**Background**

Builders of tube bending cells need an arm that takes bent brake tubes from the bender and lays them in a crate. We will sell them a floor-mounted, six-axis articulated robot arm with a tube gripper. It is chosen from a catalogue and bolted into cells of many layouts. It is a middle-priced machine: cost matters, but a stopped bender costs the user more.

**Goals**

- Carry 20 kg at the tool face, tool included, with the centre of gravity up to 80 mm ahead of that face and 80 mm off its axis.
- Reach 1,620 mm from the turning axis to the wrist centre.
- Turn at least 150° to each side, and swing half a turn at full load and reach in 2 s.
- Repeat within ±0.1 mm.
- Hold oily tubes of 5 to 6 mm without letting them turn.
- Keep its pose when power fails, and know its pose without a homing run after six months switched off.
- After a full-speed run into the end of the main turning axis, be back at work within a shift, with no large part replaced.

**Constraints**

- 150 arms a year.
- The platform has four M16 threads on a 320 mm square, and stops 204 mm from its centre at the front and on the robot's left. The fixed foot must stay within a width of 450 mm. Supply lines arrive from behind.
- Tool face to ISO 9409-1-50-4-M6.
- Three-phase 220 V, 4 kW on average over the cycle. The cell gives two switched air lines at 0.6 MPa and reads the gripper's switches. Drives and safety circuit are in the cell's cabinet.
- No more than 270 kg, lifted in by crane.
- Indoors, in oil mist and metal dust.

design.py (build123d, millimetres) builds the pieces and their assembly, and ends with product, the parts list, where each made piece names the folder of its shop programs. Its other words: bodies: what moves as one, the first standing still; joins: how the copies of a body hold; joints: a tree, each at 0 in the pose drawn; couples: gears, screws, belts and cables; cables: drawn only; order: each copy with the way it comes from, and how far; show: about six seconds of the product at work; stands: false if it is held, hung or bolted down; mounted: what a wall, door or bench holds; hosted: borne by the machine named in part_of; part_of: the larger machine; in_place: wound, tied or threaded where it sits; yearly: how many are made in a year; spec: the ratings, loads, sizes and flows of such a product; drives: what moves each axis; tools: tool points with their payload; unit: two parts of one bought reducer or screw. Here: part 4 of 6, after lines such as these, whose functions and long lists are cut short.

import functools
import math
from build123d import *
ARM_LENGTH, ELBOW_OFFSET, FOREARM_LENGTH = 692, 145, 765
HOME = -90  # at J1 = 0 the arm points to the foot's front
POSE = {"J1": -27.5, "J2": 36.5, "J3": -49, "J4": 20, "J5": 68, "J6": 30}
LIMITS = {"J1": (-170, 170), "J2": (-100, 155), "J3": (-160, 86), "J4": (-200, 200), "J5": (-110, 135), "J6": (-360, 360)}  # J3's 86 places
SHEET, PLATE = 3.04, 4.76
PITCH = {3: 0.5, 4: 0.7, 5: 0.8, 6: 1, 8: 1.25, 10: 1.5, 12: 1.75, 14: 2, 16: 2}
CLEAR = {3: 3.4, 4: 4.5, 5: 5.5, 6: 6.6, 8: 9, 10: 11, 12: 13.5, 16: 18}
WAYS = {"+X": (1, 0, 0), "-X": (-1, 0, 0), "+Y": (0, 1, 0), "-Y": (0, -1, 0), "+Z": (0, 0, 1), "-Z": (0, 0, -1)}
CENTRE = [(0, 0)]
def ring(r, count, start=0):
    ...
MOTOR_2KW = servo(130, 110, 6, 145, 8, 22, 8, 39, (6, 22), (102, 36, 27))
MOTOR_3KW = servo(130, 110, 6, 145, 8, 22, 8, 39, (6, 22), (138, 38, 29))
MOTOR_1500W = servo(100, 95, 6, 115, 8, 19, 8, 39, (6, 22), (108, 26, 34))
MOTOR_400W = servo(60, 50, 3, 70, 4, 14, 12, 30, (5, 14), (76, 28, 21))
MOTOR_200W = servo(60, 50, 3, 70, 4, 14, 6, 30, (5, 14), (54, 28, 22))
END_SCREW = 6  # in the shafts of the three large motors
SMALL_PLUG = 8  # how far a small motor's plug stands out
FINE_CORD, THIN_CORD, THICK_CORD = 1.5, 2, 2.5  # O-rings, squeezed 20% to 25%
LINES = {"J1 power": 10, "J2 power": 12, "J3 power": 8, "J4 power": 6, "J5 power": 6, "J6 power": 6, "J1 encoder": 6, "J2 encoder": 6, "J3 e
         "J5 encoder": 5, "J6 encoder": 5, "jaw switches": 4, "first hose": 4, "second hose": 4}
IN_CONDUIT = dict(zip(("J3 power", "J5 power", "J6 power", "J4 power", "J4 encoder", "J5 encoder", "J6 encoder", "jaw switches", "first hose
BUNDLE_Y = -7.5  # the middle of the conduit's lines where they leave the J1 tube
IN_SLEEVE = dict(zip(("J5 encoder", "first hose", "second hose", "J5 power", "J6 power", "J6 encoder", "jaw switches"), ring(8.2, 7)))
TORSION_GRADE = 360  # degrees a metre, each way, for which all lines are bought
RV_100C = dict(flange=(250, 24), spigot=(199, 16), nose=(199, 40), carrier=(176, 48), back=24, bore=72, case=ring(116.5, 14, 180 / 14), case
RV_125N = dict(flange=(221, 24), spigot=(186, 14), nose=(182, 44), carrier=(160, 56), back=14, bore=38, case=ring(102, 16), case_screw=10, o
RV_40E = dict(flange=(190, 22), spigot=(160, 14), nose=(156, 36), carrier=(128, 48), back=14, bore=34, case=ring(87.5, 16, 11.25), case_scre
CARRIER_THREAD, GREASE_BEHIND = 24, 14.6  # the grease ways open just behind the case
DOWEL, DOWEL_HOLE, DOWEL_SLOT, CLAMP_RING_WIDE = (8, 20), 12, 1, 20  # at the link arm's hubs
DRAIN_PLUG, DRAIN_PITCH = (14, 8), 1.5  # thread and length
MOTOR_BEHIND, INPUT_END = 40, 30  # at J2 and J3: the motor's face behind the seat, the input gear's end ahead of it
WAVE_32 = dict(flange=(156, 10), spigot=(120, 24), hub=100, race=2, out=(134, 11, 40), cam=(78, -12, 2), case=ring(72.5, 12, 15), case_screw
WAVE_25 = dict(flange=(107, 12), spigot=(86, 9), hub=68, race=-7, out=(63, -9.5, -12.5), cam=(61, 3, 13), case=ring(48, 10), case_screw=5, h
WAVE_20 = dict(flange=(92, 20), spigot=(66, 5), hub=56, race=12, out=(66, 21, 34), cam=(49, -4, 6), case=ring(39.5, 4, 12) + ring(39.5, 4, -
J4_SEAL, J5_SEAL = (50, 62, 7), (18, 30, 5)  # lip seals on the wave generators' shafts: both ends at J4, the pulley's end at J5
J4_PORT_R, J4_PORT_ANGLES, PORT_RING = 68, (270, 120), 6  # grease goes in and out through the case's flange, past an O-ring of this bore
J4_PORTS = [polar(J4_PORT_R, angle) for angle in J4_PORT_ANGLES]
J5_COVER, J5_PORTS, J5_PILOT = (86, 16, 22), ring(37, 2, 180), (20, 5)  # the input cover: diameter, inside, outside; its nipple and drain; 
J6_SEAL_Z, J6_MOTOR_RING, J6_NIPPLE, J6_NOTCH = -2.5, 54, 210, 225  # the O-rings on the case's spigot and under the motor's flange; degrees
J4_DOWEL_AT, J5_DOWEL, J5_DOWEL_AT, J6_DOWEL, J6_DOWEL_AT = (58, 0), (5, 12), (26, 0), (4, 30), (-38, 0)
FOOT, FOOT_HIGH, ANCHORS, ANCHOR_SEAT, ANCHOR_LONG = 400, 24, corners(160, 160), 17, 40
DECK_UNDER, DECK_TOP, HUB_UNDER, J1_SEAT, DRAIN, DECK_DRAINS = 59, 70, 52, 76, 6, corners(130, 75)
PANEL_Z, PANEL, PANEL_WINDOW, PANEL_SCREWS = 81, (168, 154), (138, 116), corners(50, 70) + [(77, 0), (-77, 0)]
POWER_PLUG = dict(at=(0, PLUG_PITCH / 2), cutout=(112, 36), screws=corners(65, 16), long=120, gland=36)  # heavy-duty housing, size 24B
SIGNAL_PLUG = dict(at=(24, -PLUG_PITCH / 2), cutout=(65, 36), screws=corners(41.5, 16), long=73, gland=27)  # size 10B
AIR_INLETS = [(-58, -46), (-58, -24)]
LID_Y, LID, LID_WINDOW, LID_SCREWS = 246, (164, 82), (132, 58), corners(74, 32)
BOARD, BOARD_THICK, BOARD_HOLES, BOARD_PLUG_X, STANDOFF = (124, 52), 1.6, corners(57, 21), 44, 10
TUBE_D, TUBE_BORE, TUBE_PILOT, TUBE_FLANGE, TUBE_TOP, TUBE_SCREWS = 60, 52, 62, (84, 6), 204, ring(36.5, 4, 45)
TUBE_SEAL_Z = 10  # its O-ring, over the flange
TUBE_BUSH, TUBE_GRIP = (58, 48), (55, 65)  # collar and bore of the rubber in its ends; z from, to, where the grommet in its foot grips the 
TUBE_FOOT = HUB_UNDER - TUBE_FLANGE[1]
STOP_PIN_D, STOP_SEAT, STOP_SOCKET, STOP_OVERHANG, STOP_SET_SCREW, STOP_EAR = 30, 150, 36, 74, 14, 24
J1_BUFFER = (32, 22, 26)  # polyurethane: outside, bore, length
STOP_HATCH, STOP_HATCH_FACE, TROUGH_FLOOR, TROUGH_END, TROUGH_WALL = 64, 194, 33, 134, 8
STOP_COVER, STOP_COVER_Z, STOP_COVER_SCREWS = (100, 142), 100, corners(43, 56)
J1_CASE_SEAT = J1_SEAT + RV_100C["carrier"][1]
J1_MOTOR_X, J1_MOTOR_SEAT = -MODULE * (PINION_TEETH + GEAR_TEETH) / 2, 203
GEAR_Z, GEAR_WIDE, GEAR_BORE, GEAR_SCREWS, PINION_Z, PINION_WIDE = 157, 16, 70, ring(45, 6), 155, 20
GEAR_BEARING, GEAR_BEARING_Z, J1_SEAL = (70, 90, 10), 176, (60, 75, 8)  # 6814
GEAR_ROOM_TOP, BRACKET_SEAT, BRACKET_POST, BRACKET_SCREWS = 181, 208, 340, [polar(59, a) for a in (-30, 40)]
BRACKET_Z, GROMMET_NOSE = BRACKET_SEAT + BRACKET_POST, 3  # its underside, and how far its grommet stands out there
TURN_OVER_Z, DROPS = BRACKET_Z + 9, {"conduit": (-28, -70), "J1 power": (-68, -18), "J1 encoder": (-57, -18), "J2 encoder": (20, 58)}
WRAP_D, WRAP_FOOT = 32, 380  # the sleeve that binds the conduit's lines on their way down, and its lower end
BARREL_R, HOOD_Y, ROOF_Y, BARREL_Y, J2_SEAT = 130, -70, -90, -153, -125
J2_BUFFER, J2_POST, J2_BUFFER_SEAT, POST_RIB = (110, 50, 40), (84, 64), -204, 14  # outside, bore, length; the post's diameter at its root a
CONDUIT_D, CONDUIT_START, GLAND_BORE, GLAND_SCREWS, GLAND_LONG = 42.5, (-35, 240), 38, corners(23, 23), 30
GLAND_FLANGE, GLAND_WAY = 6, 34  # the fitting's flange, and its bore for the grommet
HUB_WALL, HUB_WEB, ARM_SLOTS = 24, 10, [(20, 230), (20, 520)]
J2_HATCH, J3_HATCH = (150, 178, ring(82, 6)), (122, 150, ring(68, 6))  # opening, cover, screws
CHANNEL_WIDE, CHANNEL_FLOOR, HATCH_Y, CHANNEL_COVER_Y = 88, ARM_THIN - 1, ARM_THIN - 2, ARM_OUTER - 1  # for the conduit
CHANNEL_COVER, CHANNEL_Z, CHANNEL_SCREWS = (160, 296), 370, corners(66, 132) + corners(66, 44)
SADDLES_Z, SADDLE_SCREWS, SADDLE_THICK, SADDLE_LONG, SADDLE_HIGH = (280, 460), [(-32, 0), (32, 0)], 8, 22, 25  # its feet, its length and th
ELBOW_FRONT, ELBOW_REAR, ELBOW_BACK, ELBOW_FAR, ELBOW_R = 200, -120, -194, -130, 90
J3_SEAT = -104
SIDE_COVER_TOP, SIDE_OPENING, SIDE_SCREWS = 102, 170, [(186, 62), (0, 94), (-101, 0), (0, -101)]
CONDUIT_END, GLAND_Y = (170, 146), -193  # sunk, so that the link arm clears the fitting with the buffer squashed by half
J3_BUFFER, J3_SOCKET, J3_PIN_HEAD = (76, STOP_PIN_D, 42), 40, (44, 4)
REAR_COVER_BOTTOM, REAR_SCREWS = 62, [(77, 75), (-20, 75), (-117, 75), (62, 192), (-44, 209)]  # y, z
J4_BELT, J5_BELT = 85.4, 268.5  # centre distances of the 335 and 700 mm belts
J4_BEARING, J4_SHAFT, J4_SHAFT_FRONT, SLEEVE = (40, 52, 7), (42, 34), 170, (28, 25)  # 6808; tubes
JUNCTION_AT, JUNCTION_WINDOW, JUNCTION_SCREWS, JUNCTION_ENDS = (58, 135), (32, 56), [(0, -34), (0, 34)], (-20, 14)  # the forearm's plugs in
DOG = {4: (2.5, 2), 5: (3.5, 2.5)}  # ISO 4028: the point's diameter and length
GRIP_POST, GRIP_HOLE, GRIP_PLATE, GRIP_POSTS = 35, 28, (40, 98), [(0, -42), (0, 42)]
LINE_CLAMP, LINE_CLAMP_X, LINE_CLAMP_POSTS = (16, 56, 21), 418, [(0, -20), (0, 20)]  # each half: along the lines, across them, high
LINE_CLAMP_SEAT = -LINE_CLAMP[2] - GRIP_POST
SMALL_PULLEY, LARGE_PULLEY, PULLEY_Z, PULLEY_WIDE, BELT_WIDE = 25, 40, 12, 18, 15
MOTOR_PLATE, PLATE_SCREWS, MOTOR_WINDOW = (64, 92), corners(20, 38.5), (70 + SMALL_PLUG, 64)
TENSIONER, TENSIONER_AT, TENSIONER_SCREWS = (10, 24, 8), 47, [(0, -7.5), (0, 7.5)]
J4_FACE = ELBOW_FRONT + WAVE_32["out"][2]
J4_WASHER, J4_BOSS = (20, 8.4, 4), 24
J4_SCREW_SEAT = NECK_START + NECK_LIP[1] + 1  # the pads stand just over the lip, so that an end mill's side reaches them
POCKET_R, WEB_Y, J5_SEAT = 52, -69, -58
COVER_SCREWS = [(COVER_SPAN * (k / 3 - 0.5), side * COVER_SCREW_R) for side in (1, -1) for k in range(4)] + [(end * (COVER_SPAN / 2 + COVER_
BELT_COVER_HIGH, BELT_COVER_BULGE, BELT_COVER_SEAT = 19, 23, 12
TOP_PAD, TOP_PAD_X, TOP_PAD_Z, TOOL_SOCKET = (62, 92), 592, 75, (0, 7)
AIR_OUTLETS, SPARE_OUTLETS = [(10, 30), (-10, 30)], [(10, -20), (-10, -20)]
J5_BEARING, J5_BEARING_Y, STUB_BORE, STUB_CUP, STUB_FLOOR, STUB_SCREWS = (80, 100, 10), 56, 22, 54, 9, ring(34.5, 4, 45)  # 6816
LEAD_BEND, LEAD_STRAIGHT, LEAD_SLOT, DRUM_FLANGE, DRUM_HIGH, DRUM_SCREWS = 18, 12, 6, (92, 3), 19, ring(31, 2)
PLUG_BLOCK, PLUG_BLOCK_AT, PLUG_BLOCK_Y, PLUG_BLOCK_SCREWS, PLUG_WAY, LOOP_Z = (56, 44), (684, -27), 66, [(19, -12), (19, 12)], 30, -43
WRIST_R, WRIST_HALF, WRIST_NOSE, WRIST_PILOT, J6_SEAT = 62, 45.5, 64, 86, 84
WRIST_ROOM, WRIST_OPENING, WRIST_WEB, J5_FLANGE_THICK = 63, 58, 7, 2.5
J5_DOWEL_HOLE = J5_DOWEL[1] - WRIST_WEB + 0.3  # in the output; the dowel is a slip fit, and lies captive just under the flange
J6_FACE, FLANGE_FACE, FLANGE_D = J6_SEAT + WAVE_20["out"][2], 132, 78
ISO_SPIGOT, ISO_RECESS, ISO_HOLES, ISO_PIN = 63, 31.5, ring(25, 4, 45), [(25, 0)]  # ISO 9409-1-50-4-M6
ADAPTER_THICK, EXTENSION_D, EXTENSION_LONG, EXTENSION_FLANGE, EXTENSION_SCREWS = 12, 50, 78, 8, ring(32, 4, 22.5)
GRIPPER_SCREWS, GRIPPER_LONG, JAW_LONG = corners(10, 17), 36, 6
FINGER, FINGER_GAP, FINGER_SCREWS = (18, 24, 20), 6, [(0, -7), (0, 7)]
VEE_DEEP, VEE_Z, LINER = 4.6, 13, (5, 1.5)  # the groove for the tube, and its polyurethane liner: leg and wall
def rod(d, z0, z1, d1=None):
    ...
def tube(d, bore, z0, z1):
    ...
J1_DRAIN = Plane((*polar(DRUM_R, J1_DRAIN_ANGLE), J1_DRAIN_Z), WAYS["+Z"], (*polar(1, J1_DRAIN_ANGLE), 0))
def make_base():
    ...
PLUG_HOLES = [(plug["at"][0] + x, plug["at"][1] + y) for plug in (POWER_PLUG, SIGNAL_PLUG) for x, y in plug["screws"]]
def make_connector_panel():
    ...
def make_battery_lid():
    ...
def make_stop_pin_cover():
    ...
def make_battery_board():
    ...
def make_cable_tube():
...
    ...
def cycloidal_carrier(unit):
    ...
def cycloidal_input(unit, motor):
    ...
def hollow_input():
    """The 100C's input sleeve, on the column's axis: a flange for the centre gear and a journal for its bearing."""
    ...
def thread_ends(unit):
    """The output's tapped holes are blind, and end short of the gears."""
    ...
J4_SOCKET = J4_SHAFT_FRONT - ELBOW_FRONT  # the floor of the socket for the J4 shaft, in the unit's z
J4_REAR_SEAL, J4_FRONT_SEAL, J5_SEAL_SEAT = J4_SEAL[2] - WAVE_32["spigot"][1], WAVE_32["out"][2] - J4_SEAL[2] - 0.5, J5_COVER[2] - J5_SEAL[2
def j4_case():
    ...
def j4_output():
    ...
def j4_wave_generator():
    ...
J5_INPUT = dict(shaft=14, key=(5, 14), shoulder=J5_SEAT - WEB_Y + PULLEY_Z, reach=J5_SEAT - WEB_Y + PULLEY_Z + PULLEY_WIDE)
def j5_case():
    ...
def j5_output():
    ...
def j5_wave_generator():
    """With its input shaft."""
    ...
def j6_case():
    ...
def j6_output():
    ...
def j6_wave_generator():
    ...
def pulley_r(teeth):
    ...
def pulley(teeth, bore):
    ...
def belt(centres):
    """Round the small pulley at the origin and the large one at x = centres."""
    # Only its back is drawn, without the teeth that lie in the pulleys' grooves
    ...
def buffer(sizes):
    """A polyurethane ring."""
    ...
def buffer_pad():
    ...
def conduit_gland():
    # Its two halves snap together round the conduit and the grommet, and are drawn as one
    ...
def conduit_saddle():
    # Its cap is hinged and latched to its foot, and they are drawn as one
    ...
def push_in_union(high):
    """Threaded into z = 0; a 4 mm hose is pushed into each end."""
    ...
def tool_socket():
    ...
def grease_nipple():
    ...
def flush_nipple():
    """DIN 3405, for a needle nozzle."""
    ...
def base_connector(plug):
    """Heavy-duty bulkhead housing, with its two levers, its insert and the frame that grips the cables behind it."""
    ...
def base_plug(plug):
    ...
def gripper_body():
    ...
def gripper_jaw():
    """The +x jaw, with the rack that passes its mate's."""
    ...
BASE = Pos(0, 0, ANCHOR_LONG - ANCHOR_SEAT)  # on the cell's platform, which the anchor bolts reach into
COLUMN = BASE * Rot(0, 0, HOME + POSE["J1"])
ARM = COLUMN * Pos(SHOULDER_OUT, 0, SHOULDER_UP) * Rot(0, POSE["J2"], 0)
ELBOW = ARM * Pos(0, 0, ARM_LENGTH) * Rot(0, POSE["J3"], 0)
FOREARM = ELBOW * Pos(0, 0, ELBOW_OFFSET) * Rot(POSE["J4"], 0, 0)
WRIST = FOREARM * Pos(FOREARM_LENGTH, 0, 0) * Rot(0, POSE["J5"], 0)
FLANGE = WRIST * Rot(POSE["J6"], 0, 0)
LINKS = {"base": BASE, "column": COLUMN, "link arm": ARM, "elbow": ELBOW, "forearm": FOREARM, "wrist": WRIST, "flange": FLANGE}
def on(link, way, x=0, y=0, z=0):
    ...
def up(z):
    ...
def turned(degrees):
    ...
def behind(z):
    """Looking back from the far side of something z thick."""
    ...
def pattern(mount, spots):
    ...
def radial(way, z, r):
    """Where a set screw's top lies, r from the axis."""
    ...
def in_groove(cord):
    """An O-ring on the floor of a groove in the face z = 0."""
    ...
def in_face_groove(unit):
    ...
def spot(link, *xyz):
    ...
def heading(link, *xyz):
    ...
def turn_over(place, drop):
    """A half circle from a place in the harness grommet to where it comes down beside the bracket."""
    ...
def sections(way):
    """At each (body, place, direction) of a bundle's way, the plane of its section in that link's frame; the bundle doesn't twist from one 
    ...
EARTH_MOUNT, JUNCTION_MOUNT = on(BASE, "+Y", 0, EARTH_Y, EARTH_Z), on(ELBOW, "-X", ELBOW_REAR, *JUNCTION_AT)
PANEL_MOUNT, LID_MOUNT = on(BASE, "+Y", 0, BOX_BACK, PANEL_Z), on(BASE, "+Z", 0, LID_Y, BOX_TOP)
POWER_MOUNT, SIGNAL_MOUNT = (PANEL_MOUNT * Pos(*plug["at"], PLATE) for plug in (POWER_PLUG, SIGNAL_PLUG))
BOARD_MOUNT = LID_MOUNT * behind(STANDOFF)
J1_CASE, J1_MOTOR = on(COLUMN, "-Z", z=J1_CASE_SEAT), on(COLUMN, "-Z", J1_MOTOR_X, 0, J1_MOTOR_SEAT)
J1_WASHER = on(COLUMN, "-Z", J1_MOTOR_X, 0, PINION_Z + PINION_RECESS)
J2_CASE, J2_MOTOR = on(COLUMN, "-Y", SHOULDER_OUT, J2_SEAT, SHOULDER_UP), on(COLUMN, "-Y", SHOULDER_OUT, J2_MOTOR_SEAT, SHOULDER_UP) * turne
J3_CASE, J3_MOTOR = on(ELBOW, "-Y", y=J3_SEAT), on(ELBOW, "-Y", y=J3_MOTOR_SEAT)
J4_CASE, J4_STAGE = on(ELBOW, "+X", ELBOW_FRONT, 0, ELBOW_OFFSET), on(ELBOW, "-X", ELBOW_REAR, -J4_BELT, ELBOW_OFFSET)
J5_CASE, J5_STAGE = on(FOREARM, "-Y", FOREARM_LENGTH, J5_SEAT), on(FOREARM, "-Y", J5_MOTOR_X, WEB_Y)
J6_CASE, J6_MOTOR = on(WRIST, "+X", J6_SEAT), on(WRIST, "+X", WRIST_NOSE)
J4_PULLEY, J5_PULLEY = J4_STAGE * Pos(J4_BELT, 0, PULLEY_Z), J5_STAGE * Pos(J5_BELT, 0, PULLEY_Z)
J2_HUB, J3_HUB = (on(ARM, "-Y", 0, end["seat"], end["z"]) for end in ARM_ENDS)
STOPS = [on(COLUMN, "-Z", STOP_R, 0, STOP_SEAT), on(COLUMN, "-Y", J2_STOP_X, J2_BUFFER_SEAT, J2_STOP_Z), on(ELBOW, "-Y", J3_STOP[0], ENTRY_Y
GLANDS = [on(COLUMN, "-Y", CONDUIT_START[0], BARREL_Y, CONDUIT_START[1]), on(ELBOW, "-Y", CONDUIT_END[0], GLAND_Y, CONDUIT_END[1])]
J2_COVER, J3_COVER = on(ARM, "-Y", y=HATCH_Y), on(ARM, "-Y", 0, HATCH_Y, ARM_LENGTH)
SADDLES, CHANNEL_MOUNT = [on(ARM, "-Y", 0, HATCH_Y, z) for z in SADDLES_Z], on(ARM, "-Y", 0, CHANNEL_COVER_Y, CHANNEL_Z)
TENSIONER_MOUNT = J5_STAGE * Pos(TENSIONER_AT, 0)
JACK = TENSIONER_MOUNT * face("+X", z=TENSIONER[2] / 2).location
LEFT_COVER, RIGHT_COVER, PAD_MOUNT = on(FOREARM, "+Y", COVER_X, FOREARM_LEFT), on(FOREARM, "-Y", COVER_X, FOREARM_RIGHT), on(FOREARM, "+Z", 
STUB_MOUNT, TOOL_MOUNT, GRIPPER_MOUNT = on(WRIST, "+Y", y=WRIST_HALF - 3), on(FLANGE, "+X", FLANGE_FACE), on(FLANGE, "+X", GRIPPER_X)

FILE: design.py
FINGERS = [GRIPPER_MOUNT * turned(a) * Pos((FINGER_GAP + FINGER[0]) / 2, 0, GRIPPER_LONG + JAW_LONG) for a in (0, 180)]
LINER_SEAT = Plane((VEE_DEEP - FINGER[0] / 2, 0, VEE_Z), (-1, 0, 1), WAYS["-Y"]).location
DRUM_MOUNT, BLOCK_MOUNT = STUB_MOUNT * up(STUB_LONG + 4), on(FOREARM, "+Y", PLUG_BLOCK_AT[0], PLUG_BLOCK_Y, PLUG_BLOCK_AT[1])
J2_PLUGS = (82, 32)  # how far the J2 motor's power and encoder plugs stand up
J3_PLUGS, SMALL_ENCODER_PLUG = (14, 25), 10
STOP_COVER_MOUNT = on(BASE, "-X", -STOP_HATCH_FACE, 0, STOP_COVER_Z)
GRIP_FOOT, GRIP_MOUNT = (on(ELBOW, "-X", ELBOW_REAR - out, 0, ELBOW_OFFSET) for out in (0, GRIP_POST))
CLAMP_MOUNT, J4_SCREW_MOUNT = on(FOREARM, "+Y", LINE_CLAMP_X), on(FOREARM, "+X", J4_SCREW_SEAT)
J5_FLANGE_MOUNT = on(WRIST, "+Y", y=WRIST_WEB - WRIST_HALF)

FORWARD, BACK, LEFT, RIGHT, RISING, FALLING = WAYS.values()
CONDUIT = [*[("column", (CONDUIT_START[0], BARREL_Y - out, CONDUIT_START[1]), RIGHT) for out in (GLAND_FLANGE, GLAND_LONG)],
           ("column", (12, -318, 258), (0.55, -0.75, 0.3)), ("link arm", (52, -378, -60), (0.1, 0.1, 1)), ("link arm", (14, -314, 126), (-0.25, 0.4, 1)),
           *[("link arm", (0, HATCH_Y - SADDLE_HIGH, z + dz), RISING) for z in SADDLES_Z for dz in (-20, 20)],
           ("link arm", (-32, -328, 578), (-0.62, -0.59, 0.52)), ("link arm", (-153, -362, 684), (-0.2, 0.2, 0.96)), ("elbow", (57, -339, 136), (0.98, 0.15, -0.1)),
           *[("elbow", (CONDUIT_END[0], GLAND_Y - out, CONDUIT_END[1]), LEFT) for out in (GLAND_LONG, GLAND_FLANGE)]]
WRAP = [("column", (*DROPS["conduit"], z), FALLING) for z in (TURN_OVER_Z, WRAP_FOOT)]
TO_CONDUIT = [*turn_over((0, BUNDLE_Y), DROPS["conduit"]), WRAP[-1],
              ("column", (CONDUIT_START[0], -88, CONDUIT_START[1] + 45), FALLING), ("column", (CONDUIT_START[0], -133, CONDUIT_START[1]), RIGHT)]
BUNDLE = sections([*TO_CONDUIT, *CONDUIT, ("elbow", (CONDUIT_END[0], GLAND_Y + 15, CONDUIT_END[1]), LEFT)])
GLAND_GROMMETS = [COLUMN * BUNDLE[len(TO_CONDUIT)][1].location * up(-GLAND_FLANGE), ELBOW * BUNDLE[-2][1].location]

if __name__ == "__main__":
    assembly = Compound(children=[
        BASE * make_base(),  # Base-1
        *[at * cap_screw(16, ANCHOR_LONG) for at in pattern(BASE * up(ANCHOR_SEAT), ANCHORS)],  # Anchor bolt
        PANEL_MOUNT * make_connector_panel(),  # Connector panel-1
        *[at * cap_screw(5, 16) for at in pattern(PANEL_MOUNT * up(PLATE), PANEL_SCREWS)],  # Panel screw
        POWER_MOUNT * base_connector(POWER_PLUG),  # Base connector-1
        POWER_MOUNT * base_plug(POWER_PLUG),  # Base plug-1
        SIGNAL_MOUNT * base_connector(SIGNAL_PLUG),  # Signal connector-1
        SIGNAL_MOUNT * base_plug(SIGNAL_PLUG),  # Signal plug-1
        *[at * cap_screw(4, 10) for at in pattern(PANEL_MOUNT * up(PLATE + 5), PLUG_HOLES)],  # Connector screw
        *[at * push_in_union(20) for at in pattern(PANEL_MOUNT * up(PLATE), AIR_INLETS)],  # Air inlet
        EARTH_MOUNT * earth_lug(),  # Earth lug-1
        EARTH_MOUNT * up(1) * cap_screw(6, 10),  # Earth screw-1
        LID_MOUNT * make_battery_lid(),  # Battery lid-1
        *[at * button_screw(4, 10) for at in pattern(LID_MOUNT * up(SHEET), LID_SCREWS)],  # Lid screw
        BOARD_MOUNT * make_battery_board(),  # Battery board-1
        *[at * hex_spacer(5.5, 3, STANDOFF) for at in pattern(LID_MOUNT * up(-STANDOFF), BOARD_HOLES)],  # Board spacer
        *[at * button_screw(3, 8) for at in pattern(LID_MOUNT * up(SHEET), BOARD_HOLES)],  # Spacer screw
        *[at * button_screw(3, 6) for at in pattern(BOARD_MOUNT * up(BOARD_THICK), BOARD_HOLES)],  # Board screw
        BASE * up(HUB_UNDER) * make_cable_tube(),  # Cable tube-1
        BASE * up(HUB_UNDER + TUBE_SEAL_Z) * spigot_ring(TUBE_PILOT, THIN_CORD),  # Cable tube O-ring-1
        *[at * cap_screw(4, 14) for at in pattern(BASE * up(HUB_UNDER) * behind(TUBE_FLANGE[1]), TUBE_SCREWS)],  # Cable tube screw
        on(BASE, "-Z", z=J1_CASE_SEAT) * cycloidal_carrier(RV_100C),  # J1 reducer carrier-1
        on(BASE, "-Z", z=J1_CASE_SEAT) * in_face_groove(RV_100C) * o_ring(RV_100C["seal"], THICK_CORD),  # J1 carrier O-ring-1
        *[at * cap_screw(12, 45) for at in pattern(on(BASE, "-Z", z=HUB_UNDER), RV_100C["out"])],  # J1 carrier screw
        BASE * J1_DRAIN.location * up(-1.5) * set_screw(*DRAIN_PLUG),  # Drain plug-1
        STOP_COVER_MOUNT * make_stop_pin_cover(),  # Stop pin cover-1
        *[at * button_screw(4, 10) for at in pattern(STOP_COVER_MOUNT * up(SHEET), STOP_COVER_SCREWS)],  # Stop pin cover screw
        COLUMN * make_column(),  # Column-1
        J1_CASE * cycloidal_case(RV_100C),  # J1 reducer case-1
        J1_CASE * up(-6) * spigot_ring(RV_100C["spigot"][0], THICK_CORD),  # J1 reducer O-ring-1
        *[at * cap_screw(10, 40) for at in pattern(J1_CASE * up(RV_100C["flange"][1]), RV_100C["case"])],  # J1 case screw
        COLUMN * GREASE_J1[0].location * grease_nipple(),  # Grease nipple-1
        COLUMN * GREASE_J1[1].location * up(-0.5) * set_screw(8, 8),  # Vent plug-1
        COLUMN * hollow_input(),  # J1 reducer input-1
        COLUMN * up(GEAR_Z) * make_centre_gear(),  # Centre gear-1
        *[at * cap_screw(5, 16) for at in pattern(COLUMN * up(GEAR_Z + GEAR_WIDE - 6), GEAR_SCREWS)],  # Centre gear screw
        COLUMN * up(GEAR_BEARING_Z) * bearing_ring(GEAR_BEARING, True),  # Centre gear bearing outer ring-1
        COLUMN * up(GEAR_BEARING_Z) * bearing_ring(GEAR_BEARING, False),  # Centre gear bearing inner ring-1
        COLUMN * up(GEAR_BEARING_Z + GEAR_BEARING[2] + 1.5) * lip_seal(*J1_SEAL),  # J1 lip seal-1
        J1_MOTOR * turned(-90) * motor_stator(MOTOR_2KW, 14),  # J1 motor stator-1
        J1_MOTOR * turned(180) * motor_rotor(MOTOR_2KW),  # J1 motor rotor-1
        J1_MOTOR * turned(-90) * motor_brake(MOTOR_2KW),  # J1 motor brake-1
        J1_MOTOR * turned(-90) * motor_encoder(MOTOR_2KW, 28),  # J1 motor encoder-1
        J1_MOTOR * turned(180) * shaft_key(MOTOR_2KW),  # J1 motor key-1
        J1_MOTOR * up(3) * spigot_ring(MOTOR_2KW["spigot"], THIN_CORD),  # J1 motor O-ring-1
        *[at * cap_screw(8, 25) for at in pattern(J1_MOTOR * behind(MOTOR_2KW["plate"]), MOTOR_2KW["holes"])],  # J1 motor screw
        COLUMN * Pos(J1_MOTOR_X, 0, PINION_Z) * turned(180) * make_pinion(),  # Pinion-1
        J1_WASHER * tube(28, CLEAR[END_SCREW], 0, 3),  # Pinion washer-1
        J1_WASHER * up(3) * cap_screw(END_SCREW, 16),  # Pinion screw, thread lock-1
        *[at * bracket_post() for at in pattern(COLUMN * up(BRACKET_SEAT), BRACKET_SCREWS)],  # Bracket post
        COLUMN * up(BRACKET_Z) * make_harness_bracket(),  # Harness bracket-1
        *[at * cap_screw(8, 14) for at in pattern(COLUMN * up(BRACKET_Z + SHEET), BRACKET_SCREWS)],  # Bracket screw, thread lock
        COLUMN * up(BRACKET_Z) * harness_grommet(),  # Harness grommet-1
        on(BASE, "-Z", z=TUBE_TOP) * end_bush(TUBE_BORE, *TUBE_BUSH),  # Cable tube bush-1
        BASE * up(TUBE_FOOT) * turned(HOME) * tube_grommet(),  # Cable tube grommet-1
        STOPS[0] * make_j1_stop_pin(),  # J1 stop pin-1

        STOPS[0] * up(STOP_SHOULDER) * buffer(J1_BUFFER),  # J1 stop buffer-1
        STOPS[0] * radial("+X", -STOP_SET_SCREW, STOP_PIN_R + 8) * set_screw(6, 8),  # Stop pin set screw-1
        STOPS[1] * buffer(J2_BUFFER),  # J2 stop buffer-1
        STOPS[1] * up(J2_BUFFER[2]) * tube(J2_POST[1], CLEAR[12], 0, 5),  # Buffer washer-1
        STOPS[1] * up(J2_BUFFER[2] + 5) * cap_screw(12, 25),  # Buffer screw-1
        STOPS[2] * make_j3_stop_pin(),  # J3 stop pin-1
        STOPS[2] * buffer(J3_BUFFER),  # J3 stop buffer-1
        STOPS[2] * up(J3_PIN_SEAT) * cap_screw(10, 90),  # Stop pin screw-1
        J2_CASE * cycloidal_case(RV_125N),  # J2 reducer case-1
        on(ARM, "-Y", y=J2_SEAT) * cycloidal_carrier(RV_125N),  # J2 reducer carrier-1
        J2_MOTOR * up(MOTOR_BEHIND) * cycloidal_input(RV_125N, MOTOR_3KW),  # J2 reducer input gear-1
        J2_CASE * up(-6) * spigot_ring(RV_125N["spigot"][0], THICK_CORD),  # J2 reducer O-ring-1
        *[at * cap_screw(10, 40) for at in pattern(J2_CASE * up(RV_125N["flange"][1]), RV_125N["case"])],  # J2 case screw
        on(ARM, "-Y", y=J2_SEAT) * in_face_groove(RV_125N) * o_ring(RV_125N["seal"], THICK_CORD),  # J2 carrier O-ring-1
        J2_MOTOR * motor_stator(MOTOR_3KW, J2_PLUGS[0]),  # J2 motor stator-1
        J2_MOTOR * motor_rotor(MOTOR_3KW),  # J2 motor rotor-1
        J2_MOTOR * motor_brake(MOTOR_3KW),  # J2 motor brake-1
        J2_MOTOR * motor_encoder(MOTOR_3KW, J2_PLUGS[1]),  # J2 motor encoder-1
        J2_MOTOR * shaft_key(MOTOR_3KW),  # J2 motor key-1
        J2_MOTOR * up(3) * spigot_ring(MOTOR_3KW["spigot"], THIN_CORD),  # J2 motor O-ring-1
        *[at * cap_screw(8, 25) for at in pattern(J2_MOTOR * behind(MOTOR_3KW["plate"]), MOTOR_3KW["holes"])],  # J2 motor screw
        J2_CASE * up(INPUT_END) * cap_screw(END_SCREW, 45),  # Input gear screw-1
        J2_HUB * Pos(*RV_125N["dowel"][0], -DOWEL[1] / 2) * rod(DOWEL[0], 0, DOWEL[1]),  # Hub dowel-1
        J2_HUB * up(HUB_WALL) * make_j2_clamp_ring(),  # J2 clamp ring-1
        *[at * cap_screw(10, 45) for at in pattern(J2_HUB * up(HUB_WALL + PLATE), RV_125N["out"])],  # J2 carrier screw
        J2_HUB * up(HUB_WEB - 0.5) * set_screw(*DRAIN_PLUG),  # Drain plug-2
        COLUMN * GREASE_J2[0].location * grease_nipple(),  # Grease nipple-2
        COLUMN * GREASE_J2[1].location * up(-0.5) * set_screw(8, 8),  # Vent plug-2
        J3_CASE * cycloidal_case(RV_40E),  # J3 reducer case-1
        on(ARM, "-Y", 0, J3_SEAT, ARM_LENGTH) * cycloidal_carrier(RV_40E),  # J3 reducer carrier-1
        J3_MOTOR * up(MOTOR_BEHIND) * cycloidal_input(RV_40E, MOTOR_1500W),  # J3 reducer input gear-1
        J3_CASE * up(-6) * spigot_ring(RV_40E["spigot"][0], THICK_CORD),  # J3 reducer O-ring-1
        *[at * cap_screw(8, 35) for at in pattern(J3_CASE * up(RV_40E["flange"][1]), RV_40E["case"])],  # J3 case screw
        on(ARM, "-Y", 0, J3_SEAT, ARM_LENGTH) * in_face_groove(RV_40E) * o_ring(RV_40E["seal"], THICK_CORD),  # J3 carrier O-ring-1
        J3_MOTOR * motor_stator(MOTOR_1500W, J3_PLUGS[0]),  # J3 motor stator-1
        J3_MOTOR * motor_rotor(MOTOR_1500W),  # J3 motor rotor-1
        J3_MOTOR * motor_brake(MOTOR_1500W),  # J3 motor brake-1
        J3_MOTOR * motor_encoder(MOTOR_1500W, J3_PLUGS[1]),  # J3 motor encoder-1
        J3_MOTOR * shaft_key(MOTOR_1500W),  # J3 motor key-1
        J3_MOTOR * up(3) * spigot_ring(MOTOR_1500W["spigot"], THIN_CORD),  # J3 motor O-ring-1
        *[at * cap_screw(8, 20) for at in pattern(J3_MOTOR * behind(MOTOR_1500W["plate"]), MOTOR_1500W["holes"])],  # J3 motor screw
        J3_CASE * up(INPUT_END) * cap_screw(END_SCREW, 45),  # Input gear screw-2
        J3_HUB * Pos(*RV_40E["dowel"][0], -DOWEL[1] / 2) * rod(DOWEL[0], 0, DOWEL[1]),  # Hub dowel-2
        J3_HUB * up(HUB_WALL) * make_j3_clamp_ring(),  # J3 clamp ring-1
        *[at * cap_screw(10, 45) for at in pattern(J3_HUB * up(HUB_WALL + PLATE), RV_40E["out"])],  # J3 carrier screw
        J3_HUB * up(HUB_WEB - 0.5) * set_screw(*DRAIN_PLUG),  # Drain plug-3
        ELBOW * GREASE_J3[0].location * grease_nipple(),  # Grease nipple-3
        ELBOW * GREASE_J3[1].location * up(-0.5) * set_screw(8, 8),  # Vent plug-3
        GLANDS[0] * conduit_gland(),  # Conduit fitting-1
        *[at * cap_screw(5, 14) for at in pattern(GLANDS[0] * up(6), GLAND_SCREWS)],  # Fitting screw
        GLANDS[1] * conduit_gland(),  # Conduit fitting-2
        *[at * cap_screw(5, 14) for at in pattern(GLANDS[1] * up(6), GLAND_SCREWS)],  # Fitting screw
        *[at * line_grommet(GLAND_WAY, GLAND_FLANGE, IN_CONDUIT) for at in GLAND_GROMMETS],  # Fitting grommet
        ARM * make_link_arm(),  # Link arm-1
        J2_COVER * make_shoulder_cover(),  # Shoulder cover-1
        *[at * button_screw(4, 12) for at in pattern(J2_COVER * up(SHEET), J2_HATCH[2])],  # Shoulder cover screw
        J3_COVER * make_arm_top_cover(),  # Arm top cover-1
        *[at * button_screw(4, 12) for at in pattern(J3_COVER * up(SHEET), J3_HATCH[2])],  # Top cover screw
        SADDLES[0] * conduit_saddle(),  # Conduit saddle-1
        *[at * cap_screw(5, 18) for at in pattern(SADDLES[0] * up(SADDLE_THICK), SADDLE_SCREWS)],  # Saddle screw, thread lock
        SADDLES[1] * conduit_saddle(),  # Conduit saddle-2
        *[at * cap_screw(5, 18) for at in pattern(SADDLES[1] * up(SADDLE_THICK), SADDLE_SCREWS)],  # Saddle screw, thread lock
        CHANNEL_MOUNT * make_channel_cover(),  # Channel cover-1
        *[at * button_screw(4, 12) for at in pattern(CHANNEL_MOUNT * up(SHEET), CHANNEL_SCREWS)],  # Channel cover screw
        ELBOW * make_elbow_housing(),  # Elbow housing-1
        on(ELBOW, "-Y", y=ELBOW_R) * make_elbow_side_cover(),  # Elbow side cover-1
        *[at * button_screw(4, 10) for at in pattern(on(ELBOW, "+Y", y=ELBOW_R), [(x, -z) for x, z in SIDE_SCREWS])],  # Side cover screw
        on(ELBOW, "+X", ELBOW_REAR) * make_elbow_rear_cover(),  # Elbow rear cover-1
        *[at * cap_screw(5, 50) for at in pattern(on(ELBOW, "-X", ELBOW_BACK + REAR_COUNTERBORE), [(y, -z) for y, z in REAR_SCREWS])],  # Rear cover screw
        J4_CASE * j4_case(),  # J4 reducer case-1
        on(FOREARM, "+X", ELBOW_FRONT) * j4_output(),  # J4 reducer output-1
        J4_CASE * j4_wave_generator(),  # J4 wave generator-1
        J4_CASE * up(J4_FRONT_SEAL) * lip_seal(*J4_SEAL),  # J4 lip seal-1
        J4_CASE * behind(-J4_REAR_SEAL) * lip_seal(*J4_SEAL),  # J4 lip seal-2
        *[at * o_ring(PORT_RING, THIN_CORD) for at in pattern(J4_CASE * in_groove(THIN_CORD), J4_PORTS)],  # J4 port O-ring
        ELBOW * GREASE_J4[0].location * grease_nipple(),  # Grease nipple-4
        ELBOW * GREASE_J4[1].location * up(-0.5) * set_screw(8, 8),  # Wrist drain plug-1
        *[at * cap_screw(5, 20) for at in pattern(J4_CASE * up(WAVE_32["flange"][1]), WAVE_32["case"])],  # J4 case screw
        on(ELBOW, "+X", J4_SHAFT_REAR, 0, ELBOW_OFFSET) * make_j4_shaft(),  # J4 shaft-1
        J4_CASE * radial("+X", J4_SOCKET - J4_DOGS, J4_END_R + 8 - DOG[5][1]) * dog_screw(5, 8),  # J4 shaft set screw-1
        J4_CASE * radial("+Y", J4_SOCKET - J4_DOGS, J4_END_R + 8 - DOG[5][1]) * dog_screw(5, 8),  # J4 shaft set screw-2
        J4_STAGE * Pos(J4_BELT, 0, -J4_BEARING[2]) * bearing_ring(J4_BEARING, True),  # J4 shaft bearing outer ring-1
        J4_STAGE * Pos(J4_BELT, 0, -J4_BEARING[2]) * bearing_ring(J4_BEARING, False),  # J4 shaft bearing inner ring-1
        J4_STAGE * Pos(J4_BELT, 0) * snap_ring(),  # J4 shaft snap ring-1
        J4_STAGE * make_motor_plate(),  # Motor plate-1
        *[at * cap_screw(5, 14) for at in pattern(J4_STAGE * up(PLATE), PLATE_SCREWS)],  # Motor plate screw
        J4_STAGE * motor_stator(MOTOR_400W, SMALL_PLUG),  # J4 motor stator-1
        J4_STAGE * motor_rotor(MOTOR_400W),  # J4 motor rotor-1
        J4_STAGE * motor_brake(MOTOR_400W),  # J4 motor brake-1
        J4_STAGE * motor_encoder(MOTOR_400W, SMALL_ENCODER_PLUG),  # J4 motor encoder-1
        J4_STAGE * shaft_key(MOTOR_400W),  # J4 motor key-1
        *[at * cap_screw(4, 10) for at in pattern(J4_STAGE * behind(MOTOR_400W["plate"]), MOTOR_400W["holes"])],  # J4 motor screw
        J4_STAGE * up(PULLEY_Z) * pulley(SMALL_PULLEY, 14),  # Motor pulley-1
        J4_STAGE * up(PULLEY_Z) * radial("+Y", PULLEY_WIDE / 2, 7 + 8) * set_screw(4, 8),  # Pulley set screw-1
        J4_PULLEY * pulley(LARGE_PULLEY, 40),  # J4 pulley-1
        J4_PULLEY * radial("+Y", PULLEY_WIDE / 2, J4_END_R + 10 - DOG[4][1]) * dog_screw(4, 10),  # J4 pulley set screw-1
        J4_STAGE * up(PULLEY_Z) * belt(J4_BELT),  # J4 belt-1
        J5_STAGE * make_motor_plate(),  # Motor plate-2
        *[at * cap_screw(5, 14) for at in pattern(J5_STAGE * up(PLATE), PLATE_SCREWS)],  # Motor plate screw
        J5_STAGE * turned(180) * motor_stator(MOTOR_400W, SMALL_PLUG),  # J5 motor stator-1
        J5_STAGE * motor_rotor(MOTOR_400W),  # J5 motor rotor-1
        J5_STAGE * turned(180) * motor_brake(MOTOR_400W),  # J5 motor brake-1
        J5_STAGE * turned(180) * motor_encoder(MOTOR_400W, SMALL_ENCODER_PLUG),  # J5 motor encoder-1
        J5_STAGE * shaft_key(MOTOR_400W),  # J5 motor key-1
        *[at * cap_screw(4, 10) for at in pattern(J5_STAGE * behind(MOTOR_400W["plate"]), MOTOR_400W["holes"])],  # J5 motor screw
        J5_STAGE * up(PULLEY_Z) * pulley(SMALL_PULLEY, 14),  # Motor pulley-2
        J5_STAGE * up(PULLEY_Z) * radial("+Y", PULLEY_WIDE / 2, 7 + 8) * set_screw(4, 8),  # Pulley set screw-2
        J5_PULLEY * pulley(LARGE_PULLEY, 14),  # J5 pulley-1
        J5_PULLEY * radial("+Y", PULLEY_WIDE / 2, 7 + 8) * set_screw(4, 8),  # Pulley set screw-3
        J5_STAGE * up(PULLEY_Z) * belt(J5_BELT),  # J5 belt-1
        JUNCTION_MOUNT * junction(),  # Forearm junction-1
        *[at * cap_screw(4, 10) for at in pattern(JUNCTION_MOUNT * up(3), JUNCTION_SCREWS)],  # Junction screw
        *[at * grip_post() for at in pattern(GRIP_FOOT, GRIP_POSTS)],  # Grip post
        GRIP_MOUNT * make_grip_plate(),  # Grip plate-1
        GRIP_MOUNT * behind(-SHEET) * line_grommet(GRIP_HOLE, SHEET, IN_SLEEVE),  # Grip grommet-1
        *[at * cap_screw(5, 10) for at in pattern(GRIP_MOUNT * up(SHEET), GRIP_POSTS)],  # Grip plate screw, thread lock
        FOREARM * make_forearm(),  # Forearm-1
        on(FOREARM, "+X", J4_FACE) * Pos(*J4_DOWEL_AT, -DOWEL[1] / 2) * rod(DOWEL[0], 0, DOWEL[1]),  # Hub dowel-3
        *[at * tube(*J4_WASHER[:2], 0, J4_WASHER[2]) for at in pattern(J4_SCREW_MOUNT, WAVE_32["holes"])],  # J4 output washer
        *[at * cap_screw(8, 40) for at in pattern(J4_SCREW_MOUNT * up(J4_WASHER[2]), WAVE_32["holes"])],  # J4 output screw
        on(FOREARM, "+X", J4_SHAFT_REAR) * make_cable_sleeve(),  # Cable sleeve-1
        on(FOREARM, "+X", J4_SHAFT_REAR) * end_bush(SLEEVE[1], SLEEVE[0], 23),  # Sleeve bush-1
        on(FOREARM, "-X", J4_SHAFT_REAR + SLEEVE_LONG) * end_bush(SLEEVE[1], SLEEVE[0], 23),  # Sleeve bush-2
        *[at * grip_post() for at in pattern(CLAMP_MOUNT * up(LINE_CLAMP_SEAT), LINE_CLAMP_POSTS)],  # Grip post
        *[at * line_clamp_half() for at in (CLAMP_MOUNT * behind(0), CLAMP_MOUNT)],  # Line clamp half
        on(FOREARM, "+X", LINE_CLAMP_X - LINE_CLAMP[0] / 2) * line_grommet(GRIP_HOLE, LINE_CLAMP[0], IN_SLEEVE),  # Line clamp insert-1
        *[at * cap_screw(5, 50) for at in pattern(CLAMP_MOUNT * up(LINE_CLAMP[2]), LINE_CLAMP_POSTS)],  # Line clamp screw, thread lock
        LEFT_COVER * make_forearm_cover(),  # Forearm cover-1
        *[at * button_screw(4, 10) for at in pattern(LEFT_COVER * up(SHEET), COVER_SCREWS)],  # Forearm cover screw
        RIGHT_COVER * make_belt_cover(),  # Belt cover-1
        *[at * cap_screw(4, 20) for at in pattern(RIGHT_COVER * up(BELT_COVER_SEAT), COVER_SCREWS)],  # Belt cover screw
        TENSIONER_MOUNT * make_tensioner(),  # Tensioner-1
        *[at * cap_screw(4, 16) for at in pattern(TENSIONER_MOUNT * up(TENSIONER[2]), TENSIONER_SCREWS)],  # Tensioner screw
        JACK * up(MOTOR_PLATE[0] / 2 + 25 - TENSIONER_AT) * set_screw(4, 25),  # Jack screw-1
        JACK * up(TENSIONER[0] / 2) * turned(90) * hex_spacer(7, 4, 3.2),  # Jack locknut-1
        *[at * push_in_union(32) for at in pattern(PAD_MOUNT, AIR_OUTLETS)],  # Air outlet
        *[at * push_in_union(32) for at in pattern(PAD_MOUNT, SPARE_OUTLETS)],  # Spare air outlet
        PAD_MOUNT * Pos(*TOOL_SOCKET) * tool_socket(),  # Tool socket-1
        *[FOREARM * floor * buffer_pad() for floor in J5_BUFFER_SEATS],  # J5 stop buffer
        BLOCK_MOUNT * plug_block(),  # J6 plug block-1
        *[at * cap_screw(4, 10) for at in pattern(BLOCK_MOUNT * up(3), PLUG_BLOCK_SCREWS)],  # Plug block screw
        J5_CASE * j5_case(),  # J5 reducer case-1
        on(WRIST, "-Y", y=J5_SEAT) * j5_output(),  # J5 reducer output-1
        J5_CASE * j5_wave_generator(),  # J5 wave generator-1
        J5_CASE * shaft_key(J5_INPUT),  # J5 input key-1
        J5_CASE * up(J5_SEAL_SEAT) * lip_seal(*J5_SEAL),  # J5 lip seal-1
        J5_CASE * Pos(*J5_PORTS[0], J5_COVER[2]) * flush_nipple(),  # Flush grease nipple-1
        J5_CASE * Pos(*J5_PORTS[1], J5_COVER[2] - 0.2) * set_screw(8, 8),  # Wrist drain plug-2
        *[at * cap_screw(5, 20) for at in pattern(J5_CASE * up(WAVE_25["flange"][1]), WAVE_25["case"])],  # J5 case screw
        on(WRIST, "-Y", y=-WRIST_HALF) * Pos(*J5_DOWEL_AT, J5_DOWEL_HOLE - J5_DOWEL[1]) * rod(J5_DOWEL[0], 0, J5_DOWEL[1]),  # J5 dowel-1
        J5_FLANGE_MOUNT * make_j5_clamp_flange(),  # J5 clamp flange-1
        *[at * low_head_screw(20) for at in pattern(J5_FLANGE_MOUNT * up(J5_FLANGE_THICK), WAVE_25["holes"])],  # J5 output screw
        on(FOREARM, "+Y", FOREARM_LENGTH, J5_BEARING_Y) * bearing_ring(J5_BEARING, True),  # J5 bearing outer ring-1
        on(FOREARM, "+Y", FOREARM_LENGTH, J5_BEARING_Y) * bearing_ring(J5_BEARING, False),  # J5 bearing inner ring-1
        WRIST * make_wrist_body(),  # Wrist body-1
        STUB_MOUNT * make_stub_axle(),  # Stub axle-1
        *[at * cap_screw(4, 30) for at in pattern(STUB_MOUNT * up(STUB_SCREW_SEAT), STUB_SCREWS)],  # Stub axle screw
        STUB_MOUNT * axle_grommet(),  # Stub axle grommet-1
        DRUM_MOUNT * make_cable_drum(),  # Cable drum-1
        *[at * cap_screw(3, 16) for at in pattern(DRUM_MOUNT * up(DRUM_HIGH - 9), DRUM_SCREWS)],  # Drum screw
        J6_MOTOR * make_j6_adapter(),  # J6 adapter-1
        J6_MOTOR * motor_stator(MOTOR_200W),  # J6 motor stator-1
        J6_MOTOR * motor_rotor(MOTOR_200W),  # J6 motor rotor-1
        J6_MOTOR * motor_brake(MOTOR_200W),  # J6 motor brake-1
        J6_MOTOR * motor_encoder(MOTOR_200W),  # J6 motor encoder-1
        J6_MOTOR * shaft_key(MOTOR_200W),  # J6 motor key-1
        *[at * cap_screw(4, 14) for at in pattern(J6_MOTOR * behind(MOTOR_200W["plate"]), MOTOR_200W["holes"])],  # J6 motor screw
        J6_CASE * j6_case(),  # J6 reducer case-1
        on(FLANGE, "+X", J6_SEAT) * j6_output(),  # J6 reducer output-1
        J6_CASE * j6_wave_generator(),  # J6 wave generator-1
        J6_MOTOR * radial("+Y", J6_SET_SCREW, 7 + 6) * set_screw(4, 6),  # J6 set screw-1
        J6_MOTOR * radial("+Y", J6_SET_SCREW, ADAPTER_R - 0.2) * set_screw(5, 5),  # J6 adapter plug-1
        J6_MOTOR * behind(0) * in_groove(FINE_CORD) * o_ring(J6_MOTOR_RING, FINE_CORD),  # J6 motor O-ring-1
        J6_CASE * up(J6_SEAL_Z) * spigot_ring(WAVE_20["spigot"][0], THIN_CORD),  # J6 reducer O-ring-1
        J6_MOTOR * GREASE_J6.location * flush_nipple(),  # Flush grease nipple-2
        on(FLANGE, "+X", J6_FACE - 0.5) * set_screw(8, 8),  # Wrist drain plug-3
        J6_MOTOR * Pos(*J6_DOWEL_AT, (ADAPTER_LONG - J6_DOWEL[1]) / 2) * rod(J6_DOWEL[0], 0, J6_DOWEL[1]),  # J6 dowel-1
        *[at * cap_screw(4, 45) for at in pattern(J6_CASE * up(WAVE_20["flange"][1] - 5), WAVE_20["case"])],  # J6 case screw
        on(FLANGE, "+X", J6_FACE) * make_tool_flange(),  # Tool flange-1
        *[at * cap_screw(4, 16) for at in pattern(TOOL_MOUNT * up(-5), WAVE_20["holes"])],  # J6 output screw
        TOOL_MOUNT * Pos(*ISO_PIN[0], -8) * rod(6, 0, 16),  # Tool pin-1
        TOOL_MOUNT * make_gripper_adapter(),  # Gripper adapter-1
        *[at * cap_screw(6, 16) for at in pattern(TOOL_MOUNT * up(ADAPTER_THICK - 6.5), ISO_HOLES)],  # Adapter screw
        TOOL_MOUNT * up(ADAPTER_THICK) * make_gripper_extension(),  # Gripper extension-1
        *[at * cap_screw(5, 16) for at in pattern(TOOL_MOUNT * up(ADAPTER_THICK + EXTENSION_FLANGE), EXTENSION_SCREWS)],  # Extension screw
        GRIPPER_MOUNT * gripper_body(),  # Gripper body-1
        *[at * cap_screw(4, 16) for at in pattern(GRIPPER_MOUNT * up(6), GRIPPER_SCREWS)],  # Gripper screw
        GRIPPER_MOUNT * gripper_jaw(),  # Gripper jaw-1
        FINGERS[0] * make_finger(),  # Finger-1
        FINGERS[0] * LINER_SEAT * make_finger_liner(),  # Finger liner-1
        *[at * cap_screw(3, 12) for at in pattern(FINGERS[0] * up(7), FINGER_SCREWS)],  # Finger screw
        GRIPPER_MOUNT * turned(180) * gripper_jaw(),  # Gripper jaw-2
        FINGERS[1] * make_finger(),  # Finger-2
        FINGERS[1] * LINER_SEAT * make_finger_liner(),  # Finger liner-2
        *[at * cap_screw(3, 12) for at in pattern(FINGERS[1] * up(7), FINGER_SCREWS)],  # Finger screw
    ])

# ---- The product
ORANGE, BLACK, STEEL = "#f2591c paint", "black paint", "steel"
SERVO = "AC servo motor {} 220 V, {} N m rated at 3000 rpm, {} rpm at most, {} mm flange, with {} N m brake, shaft seal, thermal protector and absolute encoder"
# The three large motors are ordered with the short keyed shaft that their gears take
J1_SERVO, J2_SERVO, J3_SERVO = SERVO.format("2 kW", 6.4, 4500, 130, 12), SERVO.format("3 kW", 9.6, 4500, 130, 16), SERVO.format("1.5 kW", 4.8, 4500, 100, 8)
J4_SERVO = J5_SERVO = SERVO.format("400 W", 1.27, 6000, 60, 1.5)

J6_SERVO = SERVO.format("200 W", 0.64, 6000, 60, 1.3) + ", with 600 mm high-flex flying leads and keyed plugs"
J1_REDUCER = "hollow cycloidal reducer RV-100C, 36.75:1, with angular contact main bearings"
# The carriers of J2 and J3 are ordered with one dowel slot
J2_REDUCER = "cycloidal reducer RV-125N, 145.61:1, with angular contact main bearings"
J3_REDUCER = "cycloidal reducer RV-40E, 121:1, with angular contact main bearings"
# The outputs of J4 and J5 are ordered with a place for one dowel, the case of J6 with its dowel hole and mastering notch, and all three with their grease ports
J4_REDUCER = "hollow strain wave reducer size 32, 50:1, with sealed crossed roller bearing"
J5_REDUCER = "strain wave reducer size 25, 50:1, with input shaft and sealed crossed roller bearing, output 8 x M8 on 42"
J6_REDUCER = "strain wave reducer size 20, 80:1, with sealed crossed roller bearing"
CONNECTOR = "heavy-duty power connector size 24B, six modules: 4 poles 70 A, 6 poles 40 A, 24 poles 250 V 10 A, with PE and two locking levers"
SIGNAL_CONNECTOR = "heavy-duty signal connector size 10B, 42 poles 10 A, screened, with two locking levers"
BUFFER = "polyurethane stop buffer {}x{}x{}, 95 Shore A"
UNION = "push-in bulkhead union M12x1 for 4 mm air hose"
GRIPPER = "pneumatic parallel gripper, a 16 mm bore cylinder for each jaw, 6 bar, with jaw switches"
JAWS = ("first jaw", "second jaw")
COUNTS = {"Anchor bolt": 4, "Panel screw": 6, "Connector screw": 8, "Air inlet": 2, "Lid screw": 4, "Board spacer": 4, "Spacer screw": 4, "Board screw": 4,
          "Cable tube screw": 4, "J1 carrier screw": 9, "J1 case screw": 14, "Grease nipple": 4, "Vent plug": 3, "Centre gear screw": 6, "J1 motor screw": 4,
          "Bracket post": 2, "Bracket screw, thread lock": 2, "Drain plug": 3, "Hub dowel": 3, "J2 case screw": 16, "J2 motor screw": 4, "Input gear screw": 2, "J2 carrier screw": 18,
          "J3 case screw": 16, "J3 motor screw": 4, "J3 carrier screw": 8, "Conduit fitting": 2, "Fitting screw": 8, "Shoulder cover screw": 6, "Top cover screw": 6,
          "Conduit saddle": 2, "Saddle screw, thread lock": 4, "Channel cover screw": 8, "Side cover screw": 4, "Rear cover screw": 5,
          "J4 case screw": 12, "J4 shaft set screw": 2, "Motor plate": 2, "Motor plate screw": 8, "J4 motor screw": 4, "Motor pulley": 2, "Pulley set screw": 3,
          "J5 motor screw": 4, "Junction screw": 2, "J4 output screw": 8, "Forearm cover screw": 10, "Belt cover screw": 10, "Tensioner screw": 2, "Air outlet": 2,
          "Spare air outlet": 2, "J5 stop buffer": 2, "Plug block screw": 2, "Drum screw": 2, "Stop pin cover screw": 4, "Fitting grommet": 2, "J4 lip seal": 2, "J4 port O-ring": 2,
          "Wrist drain plug": 3, "Flush grease nipple": 2, "Grip post": 4, "Grip plate screw, thread lock": 2, "J4 output washer": 8, "Sleeve bush": 2, "Line clamp half": 2,
          "Line clamp screw, thread lock": 2,
          "J5 case screw": 10, "J5 output screw": 8, "Stub axle screw": 4, "J6 motor screw": 4, "J6 case screw": 8, "J6 output screw": 8, "Adapter screw": 4,
          "Extension screw": 4, "Gripper screw": 4, "Gripper jaw": 2, "Finger": 2, "Finger liner": 2, "Finger screw": 4}


def made(folder, material, finish):
    return {"folder": folder, "material": material, "finish": finish}


def bought(name, grams, finish, threads=None):
    return {"bought": name, "grams": grams, "finish": finish} | ({"threads": threads} if threads else {})


def screw(name):
    return {"bought": name, "finish": "blackened steel"}


def seal(name):
    return {"bought": name, "material": "rubber NBR", "finish": "black rubber"}


def female(d, spots, mouth, end, pitch=None):
    return [{"male": False, "d": d, "pitch": pitch or PITCH[d], "from": [x, y, mouth], "to": [x, y, end]} for x, y in spots]


def male(d, long, pitch=None):
    return [{"male": True, "d": d, "pitch": pitch or PITCH[d], "from": [0, 0, 0], "to": [0, 0, -long]}]


def side_threads(d, ways, z, inner, outer):
    return [{"male": False, "d": d, "pitch": PITCH[d], "from": list(radial(way, z, outer).position), "to": list(radial(way, z, inner).position)} for way in ways]


def shaft_thread(motor):
    return female(END_SCREW, CENTRE, motor["reach"], motor["reach"] - 20)


def carrier_threads(unit):
    return female(unit["out_screw"], unit["out"], unit["carrier"][1], unit["carrier"][1] - CARRIER_THREAD)


def output_threads(unit):
    return female(unit["out_screw"], unit["holes"], *thread_ends(unit))


def pulley_thread(teeth, bore):
    return side_threads(4, ["+Y"], PULLEY_WIDE / 2, bore / 2, pulley_r(teeth) - 2)


def numbered(name, first, last):
    return [f"{name}-{k}" for k in range(first, last + 1)]


def copies(*names):
    """Every copy of the pieces named; a name with a number is that copy alone."""
    return [copy for name in names for copy in ([name] if name.rpartition("-")[2].isdigit() else numbered(name, 1, COUNTS.get(name, 1)))]


def hinge(name, on_body, moves, mount):
    joint = {"name": name, "type": "hinge", "on": on_body, "moves": moves, "at": spot(mount, 0, 0, 0), "axis": heading(mount, 0, 0, 1)}
    return joint | ({"range": [limit - POSE[name] for limit in LIMITS[name]]} if name in LIMITS else {})


def step(mount, travel, *names):
    """These come in along the mount's z; with a negative travel, from behind it."""
    return {"put": [n for name in names for n in ([name] if name[0] == "@" else copies(name))], "from": heading(mount, 0, 0, travel), "travel": abs(travel)}


def sideways(mount, name, spots, rise, out):
    """Screws that come in from the side, and then go down into their holes."""
    return [{"put": [f"{name}-{k + 1}"], "path": [[rise * v for v in heading(mount, 0, 0, 1)], [out * v for v in heading(mount, x, y, 0)]]} for k, (x, y) in enumerate(spots)]


def group(name, first, *steps):
    return {"group": name, "steps": [{"put": copies(*first)}, *steps]}


def stretched_on(ring):
    return {"put": copies(ring), "in_place": "opened"}  # an O-ring is closed, and is stretched over its spigot


def servo_group(joint, mount, *more):
    parts = [f"{joint} motor {part}" for part in ("stator", "rotor", "brake", "encoder")]
    return group(f"{joint} motor", parts, step(mount * Rot(0, 90, 0), 20, f"{joint} motor key"), *more)


def grease_steps(link, ports, k, plug=None):
    return [step(link * port.location, 20, name) for port, name in zip(ports, (f"Grease nipple-{k}", plug or f"Vent plug-{k}"))]


def cycloidal_steps(joint, case, motor, k):
    """Reducer from the arm's side, motor from the other."""
    # The input gear is sold with the reducer, but is screwed to the motor's shaft and goes in and out with the motor
    return [group(f"{joint} reducer", [f"{joint} reducer {part}" for part in ("case", "carrier", "input gear")], stretched_on(f"{joint} reducer O-ring")),
            step(case, 120, f"@{joint} reducer"), step(case, 80, f"{joint} case screw"),
            servo_group(joint, motor, stretched_on(f"{joint} motor O-ring")), step(case, -260, f"@{joint} motor"), step(case, -220, f"{joint} motor screw"),
            step(case, 90, f"Input gear screw-{k}"), step(case, 20, f"{joint} carrier O-ring")]


def belt_steps(joint, stage, large, large_screw, k):
    across = Rot(-90, 0, 0)
    return [step(stage, 40, f"{joint} pulley"), step(large * across, 25, large_screw),
            servo_group(joint, stage, step(stage, 50, f"Motor plate-{k}"), step(stage, -140, f"{joint} motor screw"), step(stage, 40, f"Motor pulley-{k}"),
                        step(stage * across, 25, f"Pulley set screw-{k}")),
            step(stage, 170, f"@{joint} motor"), step(stage, 50, *numbered("Motor plate screw", 4 * k - 3, 4 * k)),
            {"put": copies(f"{joint} belt"), "in_place": "wound"}]  # the belt is endless: it is slipped on with the motor slid in, then drawn tight


def grip(opening):
    return dict.fromkeys(JAWS, opening)


def cable(d, finish, *points):
    """Points are (body, place, direction) in that link's frame."""
    return {"d": d, "finish": finish, "through": [[body, spot(LINKS[body], *at), heading(LINKS[body], *way)] for body, at, way in points]}


# Electrics. The cabinet is not part of the arm; power arrives at the base connector, and all else at the signal connector over it.
#   Motor rails: six drives in the cabinet, 3 x 220 V. J1 11 A (33 peak) and J2 17 A (50 peak) on 2.5 mm2; J3 8 A (24 peak) on 1.5 mm2;
#     J4 and J5 2.6 A (8 peak) and J6 1.6 A (5 peak) on 0.5 mm2. Each power cable has its PE core, bonded at the connector. The peaks last under a second.
#   Power connector, 30 of 34 poles: J2 on two 70 A modules, J1 and J3 on a 40 A module each, J4 to J6 on one 12 pole module and the six brakes on another.
#   Signal connector, 40 of 42 poles: 24 for the encoders, 12 for the thermal protectors, 4 for the jaw switches; the screens on its housing.
#   Brakes: 24 V, 3.5 A in all, from the drives' brake outputs, on one pair in each power cable.
#   Encoders: 5 V, 0.6 A in all, and serial data from the drives, on the encoder cables; 3.6 V, 0.2 mA from the battery board while the cabinet is off.
#   Jaw switches: 24 V, 20 mA, to the cabinet's inputs, through the tool socket. Air: two 6 bar lines from the cell's valve to the gripper.
#   Each drive has its breaker in the cabinet and watches its motor's thermal protector; the 24 V and 5 V rails are fused there, the battery rail on its board.
#   Earth: a 4 mm2 wire from the connector's PE to a screw of its own in the base; the links that carry motors are earthed through the motors' PE cores.
#   Stop buttons, gate and enabling switch act on the cabinet's two-channel relay, which cuts the drives and drops all brakes.
#   Each motor has a power and an encoder cable of its own, unbroken from the base's connectors to the motor or the junction. The eleven lines for J3 to J6
#     and the tool run right through both conduit fittings, whose grommets grip them; no plug lies there. The conduit, fittings and grommets are divided,
#     and close round the finished harness; its plugs pass the castings' 38 mm holes one by one.
#   Through J1 the harness twists only in the straight run between the grommet in the cable tube's foot and the one on the bracket. It is laid untwisted with J1 on its
#     mastering notch, in the middle of its range. In that run the lines lie loose and untied, each with 4 mm of slack, which isn't drawn
#   All that goes on to the forearm is unplugged at the junction under the elbow's rear cover, to change the J4 belt or take off the forearm:
#     34 poles, 6 for each motor and brake, 9 for each encoder (supply 2, data 2, battery 2, thermal protector 2, screen) and 4 for the jaw switches, and the two hoses.
#   The J3 and J5 motors are plugged under the side covers, the J6 motor's leads at the block beside them, on 6 and 9 poles; the J4 motor is plugged before it is pushed home.
POWER, SIGNAL, AIR = "black rubber", "grey plastic", "blue plastic"
LINE_KINDS = {POWER: "PUR robot power cable", SIGNAL: "screened PUR robot signal cable", AIR: "polyurethane air tube"}
# Where each line passes from the connector box under the deck: x. The power cables lie low, all else over them
LANES = {"J5 power": -23, "J3 power": -15, "J6 power": -7, "J4 power": 0, "J2 power": 10, "J1 power": 22, "second hose": -46, "first hose": -38,
         "J3 encoder": -30, "jaw switches": -18, "J6 encoder": -8, "J5 encoder": 2, "J4 encoder": 12, "J1 encoder": 24, "J2 encoder": 48}


def line(name, *points):
    finish = POWER if "power" in name else AIR if "hose" in name else SIGNAL
    return cable(LINES[name], finish, *points) | {"bought": f"{LINE_KINDS[finish]}, torsion grade +-{TORSION_GRADE} degrees a metre"}


def bend(body, corner, first, then, r):
    """A quarter circle in the corner between two directions."""
    first, then = Vector(first), Vector(then)
    return [(body, Vector(corner) + (first * (s - 1) + then * (1 - c)) * r, first * c + then * s) for c, s in ring(1, 8)[:3]]
